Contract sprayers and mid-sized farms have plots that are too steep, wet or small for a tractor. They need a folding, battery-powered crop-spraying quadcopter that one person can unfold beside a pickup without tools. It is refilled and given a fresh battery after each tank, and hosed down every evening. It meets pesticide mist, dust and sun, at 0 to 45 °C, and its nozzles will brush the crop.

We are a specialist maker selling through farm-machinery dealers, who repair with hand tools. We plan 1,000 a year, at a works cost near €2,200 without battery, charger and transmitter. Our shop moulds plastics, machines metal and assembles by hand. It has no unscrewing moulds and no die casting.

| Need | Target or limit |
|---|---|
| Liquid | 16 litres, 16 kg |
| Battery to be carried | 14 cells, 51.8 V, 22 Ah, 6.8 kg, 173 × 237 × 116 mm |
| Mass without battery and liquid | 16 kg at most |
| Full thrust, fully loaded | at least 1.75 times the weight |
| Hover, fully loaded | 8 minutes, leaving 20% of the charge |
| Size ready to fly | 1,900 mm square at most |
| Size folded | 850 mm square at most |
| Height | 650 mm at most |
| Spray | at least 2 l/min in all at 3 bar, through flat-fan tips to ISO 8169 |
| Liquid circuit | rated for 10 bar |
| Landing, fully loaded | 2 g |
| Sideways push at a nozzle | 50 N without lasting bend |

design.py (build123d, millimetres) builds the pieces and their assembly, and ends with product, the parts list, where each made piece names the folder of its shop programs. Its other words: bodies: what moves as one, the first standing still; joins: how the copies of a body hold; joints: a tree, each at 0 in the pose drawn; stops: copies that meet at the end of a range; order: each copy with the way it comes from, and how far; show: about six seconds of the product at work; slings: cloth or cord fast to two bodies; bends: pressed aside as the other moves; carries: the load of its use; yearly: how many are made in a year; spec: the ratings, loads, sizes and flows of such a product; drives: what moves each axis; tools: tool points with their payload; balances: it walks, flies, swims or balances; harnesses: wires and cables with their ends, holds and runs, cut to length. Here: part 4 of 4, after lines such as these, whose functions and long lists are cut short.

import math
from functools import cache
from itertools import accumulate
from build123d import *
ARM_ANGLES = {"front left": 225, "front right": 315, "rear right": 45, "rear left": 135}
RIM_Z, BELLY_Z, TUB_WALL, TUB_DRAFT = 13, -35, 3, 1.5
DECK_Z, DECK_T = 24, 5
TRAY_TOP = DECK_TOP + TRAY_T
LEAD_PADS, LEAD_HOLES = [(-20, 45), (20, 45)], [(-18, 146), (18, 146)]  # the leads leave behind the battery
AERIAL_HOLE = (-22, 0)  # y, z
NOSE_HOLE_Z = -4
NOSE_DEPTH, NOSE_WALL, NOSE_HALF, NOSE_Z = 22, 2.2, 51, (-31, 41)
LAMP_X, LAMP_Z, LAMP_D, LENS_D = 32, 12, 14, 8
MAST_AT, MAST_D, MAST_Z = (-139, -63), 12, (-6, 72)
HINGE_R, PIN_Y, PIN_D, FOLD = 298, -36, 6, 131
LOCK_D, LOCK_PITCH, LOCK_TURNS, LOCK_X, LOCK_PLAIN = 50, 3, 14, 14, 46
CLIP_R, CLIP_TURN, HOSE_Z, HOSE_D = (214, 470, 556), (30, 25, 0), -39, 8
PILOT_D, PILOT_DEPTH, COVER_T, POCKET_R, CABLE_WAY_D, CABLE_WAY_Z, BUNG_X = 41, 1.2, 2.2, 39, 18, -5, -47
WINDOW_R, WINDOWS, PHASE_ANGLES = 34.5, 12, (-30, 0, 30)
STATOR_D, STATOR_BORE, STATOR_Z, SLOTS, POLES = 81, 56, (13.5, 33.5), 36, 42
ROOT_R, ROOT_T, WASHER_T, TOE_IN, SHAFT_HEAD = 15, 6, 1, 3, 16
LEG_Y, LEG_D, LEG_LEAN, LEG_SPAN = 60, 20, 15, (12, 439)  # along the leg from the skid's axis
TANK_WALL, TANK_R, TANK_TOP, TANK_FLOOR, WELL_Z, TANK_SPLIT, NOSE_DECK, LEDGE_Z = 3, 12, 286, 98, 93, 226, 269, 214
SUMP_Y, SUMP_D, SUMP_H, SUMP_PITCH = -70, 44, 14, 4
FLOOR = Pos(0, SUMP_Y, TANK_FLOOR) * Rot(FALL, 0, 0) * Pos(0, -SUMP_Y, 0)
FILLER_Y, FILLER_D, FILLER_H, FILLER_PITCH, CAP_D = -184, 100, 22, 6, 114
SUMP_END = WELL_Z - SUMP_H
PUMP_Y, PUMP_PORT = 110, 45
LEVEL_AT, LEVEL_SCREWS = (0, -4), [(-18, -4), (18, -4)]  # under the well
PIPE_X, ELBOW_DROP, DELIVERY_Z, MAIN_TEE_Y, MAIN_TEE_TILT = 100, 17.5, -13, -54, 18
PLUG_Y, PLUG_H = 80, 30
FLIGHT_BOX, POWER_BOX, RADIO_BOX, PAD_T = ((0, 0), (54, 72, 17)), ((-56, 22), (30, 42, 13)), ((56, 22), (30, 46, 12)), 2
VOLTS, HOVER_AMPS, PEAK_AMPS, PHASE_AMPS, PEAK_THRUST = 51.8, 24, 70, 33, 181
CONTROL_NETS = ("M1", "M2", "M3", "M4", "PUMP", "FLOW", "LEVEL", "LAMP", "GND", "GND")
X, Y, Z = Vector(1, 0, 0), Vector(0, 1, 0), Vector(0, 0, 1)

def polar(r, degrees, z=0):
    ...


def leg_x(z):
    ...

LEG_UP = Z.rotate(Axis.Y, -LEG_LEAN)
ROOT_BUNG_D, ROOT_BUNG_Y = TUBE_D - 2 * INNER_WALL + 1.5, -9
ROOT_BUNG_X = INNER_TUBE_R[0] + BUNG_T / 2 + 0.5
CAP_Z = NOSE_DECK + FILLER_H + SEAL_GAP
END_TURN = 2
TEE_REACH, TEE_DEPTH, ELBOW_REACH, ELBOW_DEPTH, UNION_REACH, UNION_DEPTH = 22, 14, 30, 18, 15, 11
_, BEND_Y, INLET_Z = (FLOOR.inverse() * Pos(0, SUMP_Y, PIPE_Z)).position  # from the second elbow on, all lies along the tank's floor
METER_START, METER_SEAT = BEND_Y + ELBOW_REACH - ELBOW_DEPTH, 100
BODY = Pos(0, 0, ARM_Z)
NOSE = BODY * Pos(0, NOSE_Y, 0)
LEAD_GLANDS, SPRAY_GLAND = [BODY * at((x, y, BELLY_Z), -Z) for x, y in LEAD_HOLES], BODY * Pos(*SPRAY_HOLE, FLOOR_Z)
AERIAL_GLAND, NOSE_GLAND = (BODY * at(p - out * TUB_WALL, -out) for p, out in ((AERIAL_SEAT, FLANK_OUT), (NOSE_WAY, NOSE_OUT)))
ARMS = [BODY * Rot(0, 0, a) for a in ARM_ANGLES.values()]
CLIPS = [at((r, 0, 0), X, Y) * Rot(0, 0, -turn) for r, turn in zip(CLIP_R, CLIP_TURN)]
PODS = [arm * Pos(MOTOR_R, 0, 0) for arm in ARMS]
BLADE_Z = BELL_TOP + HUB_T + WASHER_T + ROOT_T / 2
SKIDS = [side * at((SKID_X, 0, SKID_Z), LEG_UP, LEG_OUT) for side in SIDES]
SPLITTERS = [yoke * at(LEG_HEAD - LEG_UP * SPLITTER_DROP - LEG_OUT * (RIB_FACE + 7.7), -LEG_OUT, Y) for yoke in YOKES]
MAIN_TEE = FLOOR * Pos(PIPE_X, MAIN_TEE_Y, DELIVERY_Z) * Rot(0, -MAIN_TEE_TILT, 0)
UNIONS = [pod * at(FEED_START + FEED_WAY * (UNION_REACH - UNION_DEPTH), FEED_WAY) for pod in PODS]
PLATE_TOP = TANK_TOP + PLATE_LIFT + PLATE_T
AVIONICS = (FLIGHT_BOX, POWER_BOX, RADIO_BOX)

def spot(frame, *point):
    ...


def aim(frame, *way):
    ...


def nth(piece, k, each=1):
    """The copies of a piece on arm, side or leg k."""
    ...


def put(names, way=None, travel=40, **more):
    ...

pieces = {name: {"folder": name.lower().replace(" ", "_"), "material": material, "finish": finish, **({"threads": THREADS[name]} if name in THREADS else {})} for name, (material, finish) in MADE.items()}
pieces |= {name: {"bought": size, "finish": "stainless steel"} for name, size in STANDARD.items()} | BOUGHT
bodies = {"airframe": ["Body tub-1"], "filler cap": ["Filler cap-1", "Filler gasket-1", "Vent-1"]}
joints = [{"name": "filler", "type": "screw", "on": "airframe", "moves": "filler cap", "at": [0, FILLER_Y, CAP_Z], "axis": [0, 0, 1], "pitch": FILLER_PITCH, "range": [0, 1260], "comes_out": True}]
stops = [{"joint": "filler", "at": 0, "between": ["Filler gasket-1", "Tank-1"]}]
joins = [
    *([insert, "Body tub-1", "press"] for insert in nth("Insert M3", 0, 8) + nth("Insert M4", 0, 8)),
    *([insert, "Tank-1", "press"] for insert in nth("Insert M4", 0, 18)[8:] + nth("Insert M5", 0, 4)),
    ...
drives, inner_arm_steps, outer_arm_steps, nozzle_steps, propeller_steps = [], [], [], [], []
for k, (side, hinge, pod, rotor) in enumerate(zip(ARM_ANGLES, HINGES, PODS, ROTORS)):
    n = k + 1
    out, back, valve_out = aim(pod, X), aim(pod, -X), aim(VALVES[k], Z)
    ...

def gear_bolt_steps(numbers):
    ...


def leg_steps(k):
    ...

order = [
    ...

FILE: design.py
    {"group": "tank", "steps": [
        put("Tank-1"), put(nth("Insert M4", 2, 4), Z), put(nth("Insert M5", 0, 4) + nth("Insert M4", 8, 2), -Z), put(nth("Insert M4", 3, 4), aim(FLOOR, -Z)),
        put(nth("Plate spacer", 0, 4), Z), put("Battery plate-1", Z), put(nth("Washer M4", 4, 4), Z), put(nth("Plate screw", 0, 4), Z),
        put(nth("Battery pad", 0, 2), Z), put("Battery strap-1", in_place="threaded"),
        put("@sump", -Z, 16, lead=SUMP_PITCH, at=[0, SUMP_Y, SUMP_END]), put("Suction hose-1", X), put("Union elbow-1", X), put("Flow meter-1", aim(FLOOR, Y)), put("Inlet hose-1", aim(FLOOR, Y)),
        put("Pump-1", aim(FLOOR, Y)), put(nth("Washer M4", 5, 4), aim(FLOOR, -Z)), put(nth("Pump screw", 0, 4), aim(FLOOR, -Z)), put("Level sensor-1", -Z), put(nth("Pump screw", 2, 2), -Z),
        put("Delivery hose-1", aim(FLOOR, -Y)), put("Hose tee-3", aim(FLOOR, -Y)), put("@cap", Z, 24, lead=FILLER_PITCH, at=[0, FILLER_Y, CAP_Z]), put("Tether-1", in_place="threaded"), put("Vent-1", Z)]},
    *leg_steps(0), put("@tank", -X, 80), *leg_steps(1), put(nth("Washer M5", 0, 4), -Z, 20), put(nth("Tab screw", 0, 4), -Z, 20),
    *(step for k, skid in enumerate(SKIDS) for step in (
        put(nth("Skid tee", k, 2), aim(skid, -Z)), put(f"Skid-{k + 1}", Y, 340), put(f"Skid foot-{2 * k + 1}", aim(skid, -Y), 60), put(f"Skid foot-{2 * k + 2}", aim(skid, Y), 60))),
    *gear_bolt_steps((1, 3, 5, 7, 10, 12, 14, 16)), put("Battery plug-1", Y, 160),
    *nozzle_steps, put("Canopy gasket-1", Z), put("@canopy", path=[[0, 4.5, 20], [40, 4, 25], [0, 0, 60]]), put(nth("Canopy screw", 0, 4), Z), put(nth("Canopy screw", 2, 2), -Z, 60), *propeller_steps,
]

# ---- Wiring and hoses
# VBAT, 44 to 61 V from the 14-cell battery, 98 A in a loaded hover and 282 A for seconds: Battery plug (300 A peak), Battery leads, power board,
# and an XT90 (90 A peak) and an Arm cable to each motor controller (24 A, 70 A for seconds).
# An Arm cable is soldered to its controller on the bench; its plugs pass through tubes and hinge, and the slit Root bung goes round it last.
# Each motor: the three-phase bridge on its controller, by its Phase leads; sensorless, no brake. Its throttle pulse comes in the Arm cable.
# VPUMP, VBAT behind a 3 A fuse, 1.2 A: the pump with its own driver, by the Spray loom and, behind a sealed plug on the leg, the Tank loom; these also carry its pulse, the flow meter and the level sensor.
# VAUX, VBAT behind a 2 A fuse: the power module by the Module supply, and the board's converter for +12V, 0.2 A, which feeds the lamps through a MOSFET and the Nose loom.
# +5V, 3 A from the power module: only flight controller, receiver and satellite aerial.
# +5V_WET, 0.5 A from a second, short-circuit-proof converter on the board: camera, flow meter and level sensor.
# The pack, up to 120 high, carries its own cell protection; as in all such aircraft no fuse lies before the motors, whose controllers limit their current.
# An aircraft has no stop button: the transmitter's switch disarms the motors, and pulling the battery plug cuts every rail.

WORLD, HUB_BOARD = Pos(), "Power board-1"


def socket(copy, by, frame, point, out, row=None, **more):
    return {"on": copy, "by": by, "at": spot(frame, *point), "out": aim(frame, out), **({"row": aim(frame, row)} if row else {}), **more}


def header(number, board=HUB_BOARD, **more):
    return {"board": board, "ref": f"J{number}", **more}


def hold(frame, point, along, **how):
    return {"at": spot(frame, *point), "along": aim(frame, Vector(along).normalized()), **how}


def in_gland(frame, copy):
    return hold(frame, (0, 0, 12), Z, by=copy)


def via(frame, *points):
    return [spot(frame, *point) for point in points]


def one_to_one(a, b, size, *leads):
    return [[net, f"{a}.{pin}", f"{b}.{pin}", f"{size} {colour}", amps] for pin, (net, colour, amps) in enumerate(leads, 1)]


def hose(name, start, end, holds, run):
    return {"name": name, "ends": {"in": start, "out": end}, "holds": holds, "runs": [["in", *run, "out"]], "cables": [{"kind": "clear PU hose 8x5", "d": HOSE_D, "from": "in", "to": "out"}]}


def on_front_leg(side, z, bearing, d):
    """A tie that holds a line of diameter d to a front leg; the bearing counts from outboard toward the nose."""
    p = Vector(leg_x(z), -LEG_Y, z) + polar((LEG_D + d) / 2 + 0.2, -bearing).rotate(Axis.Y, -LEG_LEAN)
    return hold(WORLD, (side * p.X, p.Y, p.Z), (side * LEG_UP.X, 0, LEG_UP.Z), tie="Leg-1" if side > 0 else "Leg-4")


PORT_Z = TRAY_TOP + PAD_T + 7
FLIGHT, MODULE, RADIO = "Flight controller-1", "Power module-1", "Receiver-1"
(_, FLIGHT_BACK), (MODULE_FRONT, MODULE_BACK), (RADIO_FRONT, RADIO_BACK) = ((y - size[1] / 2, y + size[1] / 2) for (_, y), size in AVIONICS)
CAN_BUS = (("CAN_H", "yellow", 0.05), ("CAN_L", "green", 0.05))
TANK_PLUG = on_front_leg(1, 315, 55, 13)  # a sealed push-pull connector of 125 V, as it carries the pump's supply
SPRAY_WIRES = [("GND", "power.1", "pump.1", "AWG20 silicone black", 1.2), ("VPUMP", "power.2", "pump.2", "AWG20 silicone red", 1.2),
               *((net, f"signal.{pin}", to, f"AWG26 silicone {colour}", 0.02) for pin, (net, to, colour) in enumerate((
                   ("PUMP", "pump.3", "white"), ("+5V_WET", "meter.1", "red"), ("FLOW", "meter.2", "yellow"), ("GND", "meter.3", "black"), ("LEVEL", "level.2", "blue"), ("GND", "level.3", "black")), 1))]
harnesses = [
    *({"name": f"Battery lead {net}", "ends": {"board": header(k + 1, out=[0, 0, 1], after=HUB_BOARD), "plug": socket("Battery plug-1", "solder", WORLD, (0, PLUG_Y + 10 * k - 5, PLATE_TOP + PLUG_H), Z)},
       "holds": {"gland": in_gland(LEAD_GLANDS[k], f"Lead gland-{k + 1}")}, "runs": [["board", 160, *via(BODY, (LEAD_HOLES[k][0], 100, 12)), "gland", 150, "plug"]],
       "wires": [[net, "board.1", "plug.1", "AWG6 silicone black", 4 * HOVER_AMPS + 2]]}
      for k, net in enumerate(("VBAT", "GND"))),
    {"name": "Control loom", "after": FLIGHT, "ends": {"board": header(15, after="Deck-1"), "fc": socket(FLIGHT, "JST GH 10", BODY, (0, FLIGHT_BACK, PORT_Z), Y, X)},
     "runs": [["board", 92, *via(BODY, (0, 66, DECK_Z)), "fc"]],
     "wires": one_to_one("board", "fc", "AWG28 silicone", *((net, "black" if net == "GND" else "white", 0.05) for net in CONTROL_NETS))},
    {"name": "Module supply", "after": MODULE, "ends": {"board": header(11, keyed="its lead reaches no other XT30", after="Deck-1"), "pmu": socket(MODULE, "lead", BODY, (-56, MODULE_FRONT, PORT_Z), -Y, X)},
     "runs": [["board", 82, *via(BODY, (-51, -24, DECK_Z)), "pmu"]], "wires": one_to_one("board", "pmu", "AWG20 silicone", ("GND", "black", 0.3), ("VAUX", "red", 0.3))},
    {"name": "Module link", "after": FLIGHT,
     "ends": {"pmu": socket(MODULE, "lead", BODY, (-56, MODULE_BACK, PORT_Z), Y, X), "fc": socket(FLIGHT, "JST PH 4", BODY, (-17, FLIGHT_BACK, PORT_Z), Y, X)},
     "runs": [{"via": ["pmu", 60, "fc"], "cover": "twisted"}], "wires": one_to_one("pmu", "fc", "AWG26 silicone", ("+5V", "red", 1.6), *CAN_BUS, ("GND", "black", 1.6))},
    {"name": "Radio link", "after": FLIGHT,
     "ends": {"rx": socket(RADIO, "JST GH 5", BODY, (56, RADIO_BACK, PORT_Z), Y, X), "fc": socket(FLIGHT, "JST GH 5", BODY, (17, FLIGHT_BACK, PORT_Z), Y, X)}, "runs": [["rx", 60, "fc"]],
     "wires": one_to_one("rx", "fc", "AWG28 silicone", ("+5V", "red", 0.8), ("SBUS", "white", 0.01), ("DOWNLINK", "blue", 0.01), ("UPLINK", "grey", 0.01), ("GND", "black", 0.8))},
    {"name": "Aerial lead", "after": FLIGHT,
     "ends": {"gnss": socket("Satellite aerial-1", "lead", BODY, (MAST_AT[0] - 14, MAST_AT[1] + 20, MAST_Z[1] + 2.2), -Z), "fc": socket(FLIGHT, "JST GH 4", BODY, (-FLIGHT_BOX[1][0] / 2, -27, PORT_Z), -X, Y, fitted_in_place=True)},
     "holds": {"gland": in_gland(AERIAL_GLAND, "Loom gland-1")},
     "runs": [["gnss", 124, *via(BODY, (-154, -30, 28), (-135, *AERIAL_HOLE)), "gland", 95, *via(BODY, (-66, -25, 8), (-50, -30, DECK_Z + 2)), "fc"]],
     "cables": [{"kind": "4x0.14 twisted-pair cable", "d": 3.6, "from": "gnss", "to": "fc",
                 "cores": [[net, str(pin), str(pin), colour, amps] for pin, (net, colour, amps) in enumerate((("+5V", "red", 0.1), *CAN_BUS, ("GND", "black", 0.1)), 1)]}]},
    # Glue-lined heat shrink seals the joints on the lamps' pins; the loom passes its gland bare, and is then crimped into its housings
    {"name": "Nose loom", "after": "@nose",
     "ends": {"board": header(14, after=HUB_BOARD, fitted_in_place=True), "rx": socket(RADIO, "JST GH 2", BODY, (56, RADIO_FRONT, PORT_Z), -Y, X, after=RADIO, fitted_in_place=True),
              "camera": socket("Camera-1", "lead", NOSE, (0, 7 - NOSE_DEPTH, LAMP_Z - 7), -Z, X),
              **{name: socket(f"Lamp-{k + 1}", "solder", NOSE, (x, 7 - NOSE_DEPTH, LAMP_Z), Y, Z) for k, (name, x) in enumerate((("left", -LAMP_X), ("right", LAMP_X)))}},
     "holds": {"nose": hold(NOSE, (0, -6, NOSE_HOLE_Z), Y), "gland": in_gland(NOSE_GLAND, "Loom gland-2"), "fork": hold(BODY, (0, -105, 0), Y)},
     "runs": [["left", 42, "nose"], ["right", 42, "nose"], ["camera", 15, "nose"], {"via": ["nose", 21.5, "gland", 36.5, "fork"], "cover": "sleeve"}, ["fork", 75, "board"], ["fork", 140, *via(BODY, (48, -40, DECK_Z)), "rx"]],
     "wires": [*([net, f"board.{2 * k + pin}", f"{lamp}.{pin}", f"AWG26 silicone {colour}", 0.09] for k, lamp in enumerate(("left", "right")) for pin, net, colour in ((1, "+12V", "red"), (2, "LAMP_RETURN", "black"))),
               *([net, f"camera.{pin}", to, f"AWG28 silicone {colour}", amps] for pin, (net, to, colour, amps) in enumerate((
                   ("+5V_WET", "board.5", "red", 0.2), ("VIDEO", "rx.1", "yellow", 0.02), ("VIDEO_RETURN", "rx.2", "brown", 0.02), ("GND", "board.6", "black", 0.2)), 1))]},
    {"name": "Spray loom", "after": "Gear nut-16",
     "ends": {"power": header(12, keyed="its lead reaches no other XT30", after=HUB_BOARD), "signal": header(13, after=HUB_BOARD),
              "tank": {"on": "Leg-1", "by": "push-pull 8", "at": TANK_PLUG["at"], "out": TANK_PLUG["along"], "mates": "Tank loom.leg", "fitted_in_place": True}},
     "holds": {"floor": hold(SPRAY_GLAND, (0, 0, 28), Z), "gland": in_gland(SPRAY_GLAND, "Spray gland-1"), "upper": on_front_leg(1, 385, 65, 6)},
     "runs": [["power", 48, "floor"], ["signal", 44, "floor"],
              {"via": ["floor", 16, "gland", 170, *via(BODY, (34, -76, BELLY_Z - 21), (70, -74, BELLY_Z - 20), (108, -84, BELLY_Z - 24)), "upper", 40, "tank"], "cover": "sleeve"}],
     "wires": [[net, start, f"tank.{pin}", size, amps] for pin, (net, start, _, size, amps) in enumerate(SPRAY_WIRES, 1)]},
    {"name": "Tank loom", "after": "Gear nut-16",
     "ends": {"leg": {"on": "Leg-1", "by": "push-pull 8", "at": TANK_PLUG["at"], "out": [-v for v in TANK_PLUG["along"]], "mates": "Spray loom.tank"},
              "pump": socket("Pump-1", "M12 4", FLOOR, (15, PUMP_Y - 26, -32), -Y, X), "level": socket("Level sensor-1", "lead", WORLD, (LEVEL_AT[0], LEVEL_AT[1] - 13, WELL_Z - 7), -Y, X),
              "meter": socket("Flow meter-1", "lead", FLOOR, (PIPE_X + 10.6, METER_START + 73, INLET_Z + 10.6), (X + Z).normalized(), Y)},
     "holds": {"lower": on_front_leg(1, 245, 80, 6), "fork": hold(WORLD, (131, -30, 118), (-1, 1, -3)), "keel": hold(FLOOR, (70, -16, -3), X, by="tape", on="Tank-1")},
     "runs": [{"via": run, "cover": "sleeve"} for run in (["leg", 40, "lower", 160, [164, -84, 205], "fork"], ["fork", 75, "meter"], ["fork", 75, *via(FLOOR, (PIPE_X, -16, -4.5)), "keel"],
                                                          ["keel", 100, "pump"], ["keel", 90, "level"])],
     "wires": [*([net, f"leg.{pin}", end, size, amps] for pin, (net, _, end, size, amps) in enumerate(SPRAY_WIRES, 1)), ["+5V_WET", "leg.4", "level.1", "AWG26 silicone red", 0.02]]},
]
for k, (name, side, sag) in enumerate((("Right", 1, [185, [160, -80, 150]]), ("Left", -1, [380, [0, -36, 72], [-110, -60, 104], [-160, -82, 180]]))):
    harnesses.append(hose(f"{name} riser hose", socket("Hose tee-3", "fitting", MAIN_TEE, X * side * TEE_REACH, X * side), socket(f"Hose tee-{k + 1}", "fitting", SPLITTERS[k], Y * TEE_REACH, Y),
                          {"lower": on_front_leg(side, 250, 125, HOSE_D), "upper": on_front_leg(side, 306, 135, HOSE_D)},
                          [*sag, "lower", 58.5, "upper", 145, [side * 128, -68, 335], [side * 116, -40, 368]]))
for k, (side, arm, pod) in enumerate(zip(ARM_ANGLES, ARMS, PODS)):
    n, splitter, port = k + 1, (1, 0, 0, 1)[k], X * (1, -1, 1, -1)[k]
    controller = f"Motor controller-{n}"
    harnesses += [
        {"name": f"Arm cable {side}", "after": f"Hinge nut-{n}",
         "ends": {"power": header(3 + k, keyed="all four carry the same supply"), "signal": header(7 + k, keyed="its lead reaches only the header beside its arm"),
                  "esc": header(1, controller, out=aim(pod, -0.8, 0, -0.6), after=controller)},
         "holds": {"fork": hold(arm, (76, ROOT_BUNG_Y, 0), X), "root": hold(arm, (ROOT_BUNG_X, ROOT_BUNG_Y, 0), X, by=f"Root bung-{n}", after=f"Root bung-{n}"),
                   "bung": hold(pod, (BUNG_X, 0, CABLE_WAY_Z), X, by=f"Cable bung-{n}", after=f"Cable bung-{n}")},
         "runs": [["power", 82, "fork"], ["signal", 60, "fork"], ["bung", 30, "esc"],
                  {"via": ["fork", 12, "root", 612, *via(arm, (113, -10, 0), (170, 7, 8), (225, -7, -8), (HINGE_R, 0, 0), (360, 7, 8), (420, -7, -8), (480, 7, 8), (540, -7, -8)), "bung"], "cover": "braid"}],
         "wires": [*one_to_one("power", "esc", "AWG12 silicone", ("GND", "black", HOVER_AMPS), ("VBAT", "red", HOVER_AMPS)),
                   [f"M{n}>THROTTLE", "signal.1", "esc.3", "AWG26 silicone white", 0.01], ["GND", "signal.2", "esc.4", "AWG26 silicone black", 0.01]]},
        *({"name": f"Phase lead {phase} {side}", "after": controller, "runs": [["coil", 11.1, "pad"]], "wires": [[phase, "coil.1", "pad.1", f"AWG12 silicone {colour}", PHASE_AMPS]],
           "ends": {"coil": socket(f"Stator-{n}", "lead", pod, polar(WINDOW_R, angle, STATOR_Z[0] - END_TURN), -Z), "pad": header(2 + i, controller, out=[0, 0, 1])}}
          for i, (phase, colour, angle) in enumerate(zip("UVW", ("blue", "yellow", "orange"), reversed(PHASE_ANGLES)))),
        hose(f"Arm hose {side}", socket(f"Hose tee-{splitter + 1}", "fitting", SPLITTERS[splitter], port * TEE_REACH, port), socket(f"Hose union-{n}", "fitting", UNIONS[k], Z * UNION_REACH, Z),
             {f"clip{i + 1}": hold(arm * place, (0, HOSE_Z, 0), Z, by=clip) for i, (place, clip) in enumerate(zip(CLIPS, nth("Hose clip", k, 3)))},
             [155, *via(SPLITTERS[splitter], port * LEG_Y + Vector(0, 2, 10)), "clip1", 262, *via(arm, (HINGE_R + 40, -26, -54)), "clip2", 88.5, "clip3", 60]),
    ]


def every(joint, value):
    return {f"{side} {joint}": value for side in ARM_ANGLES}


product = {
    "name": "Crop-spraying quadcopter, 16 litres",
    "yearly": 1000,
    "pieces": pieces,
    "bodies": bodies,
    "joins": joins,
    "joints": joints,
    "stops": stops,
    "slings": [["Tether-1", "airframe", "filler cap"]],
    "bends": [[f"Fold catch-{k + 1}", f"Pod cover-{(k + 1) % 4 + 1}"] for k in range(4)],
    "drives": drives,
    "balances": True,
    "tools": [{"on": "Tank-1", "at": [0, 0, (TANK_TOP + TANK_FLOOR) / 2], "payload_kg": 16}],
    "carries": [{"on": ["Tank-1"], "newtons": 160}, {"on": ["Battery plate-1"], "newtons": 68}],
    "harnesses": harnesses,
    "order": order,
    "show": [
        {"move": every("lock", 360 * LOCK_TURNS), "seconds": 0.6},
        {"move": every("fold", FOLD), "seconds": 1},
        {"move": every("fold", 0), "seconds": 1},
        {"move": every("lock", 0), "seconds": 0.6},
        {"move": every("blade A", 90 + TOE_IN) | every("blade B", 90 + TOE_IN), "seconds": 0.8},
        {"light": True, "seconds": 0.2},
        {"move": every("rotor", 2160), "seconds": 2.8, "steady": True},
    ],
    "spec": {"grams": 14200, "volts": VOLTS, "mates": [["Sump cap-1", "G1/4"]],
             "loads": [{"on": "Propeller hub-1", "newtons": PEAK_THRUST, "way": [0, 0, 1], "at": spot(PODS[0], 0, 0, BLADE_Z)}, {"in": "Nozzle body-1", "bar": 10}],
             "flows": [{"of": "water", "bar": 0.1, "in": [0, SUMP_Y, SUMP_END + 8], "out": spot(MAIN_TEE, TEE_REACH - 2, 0, 0), "bore": 4}]},
}
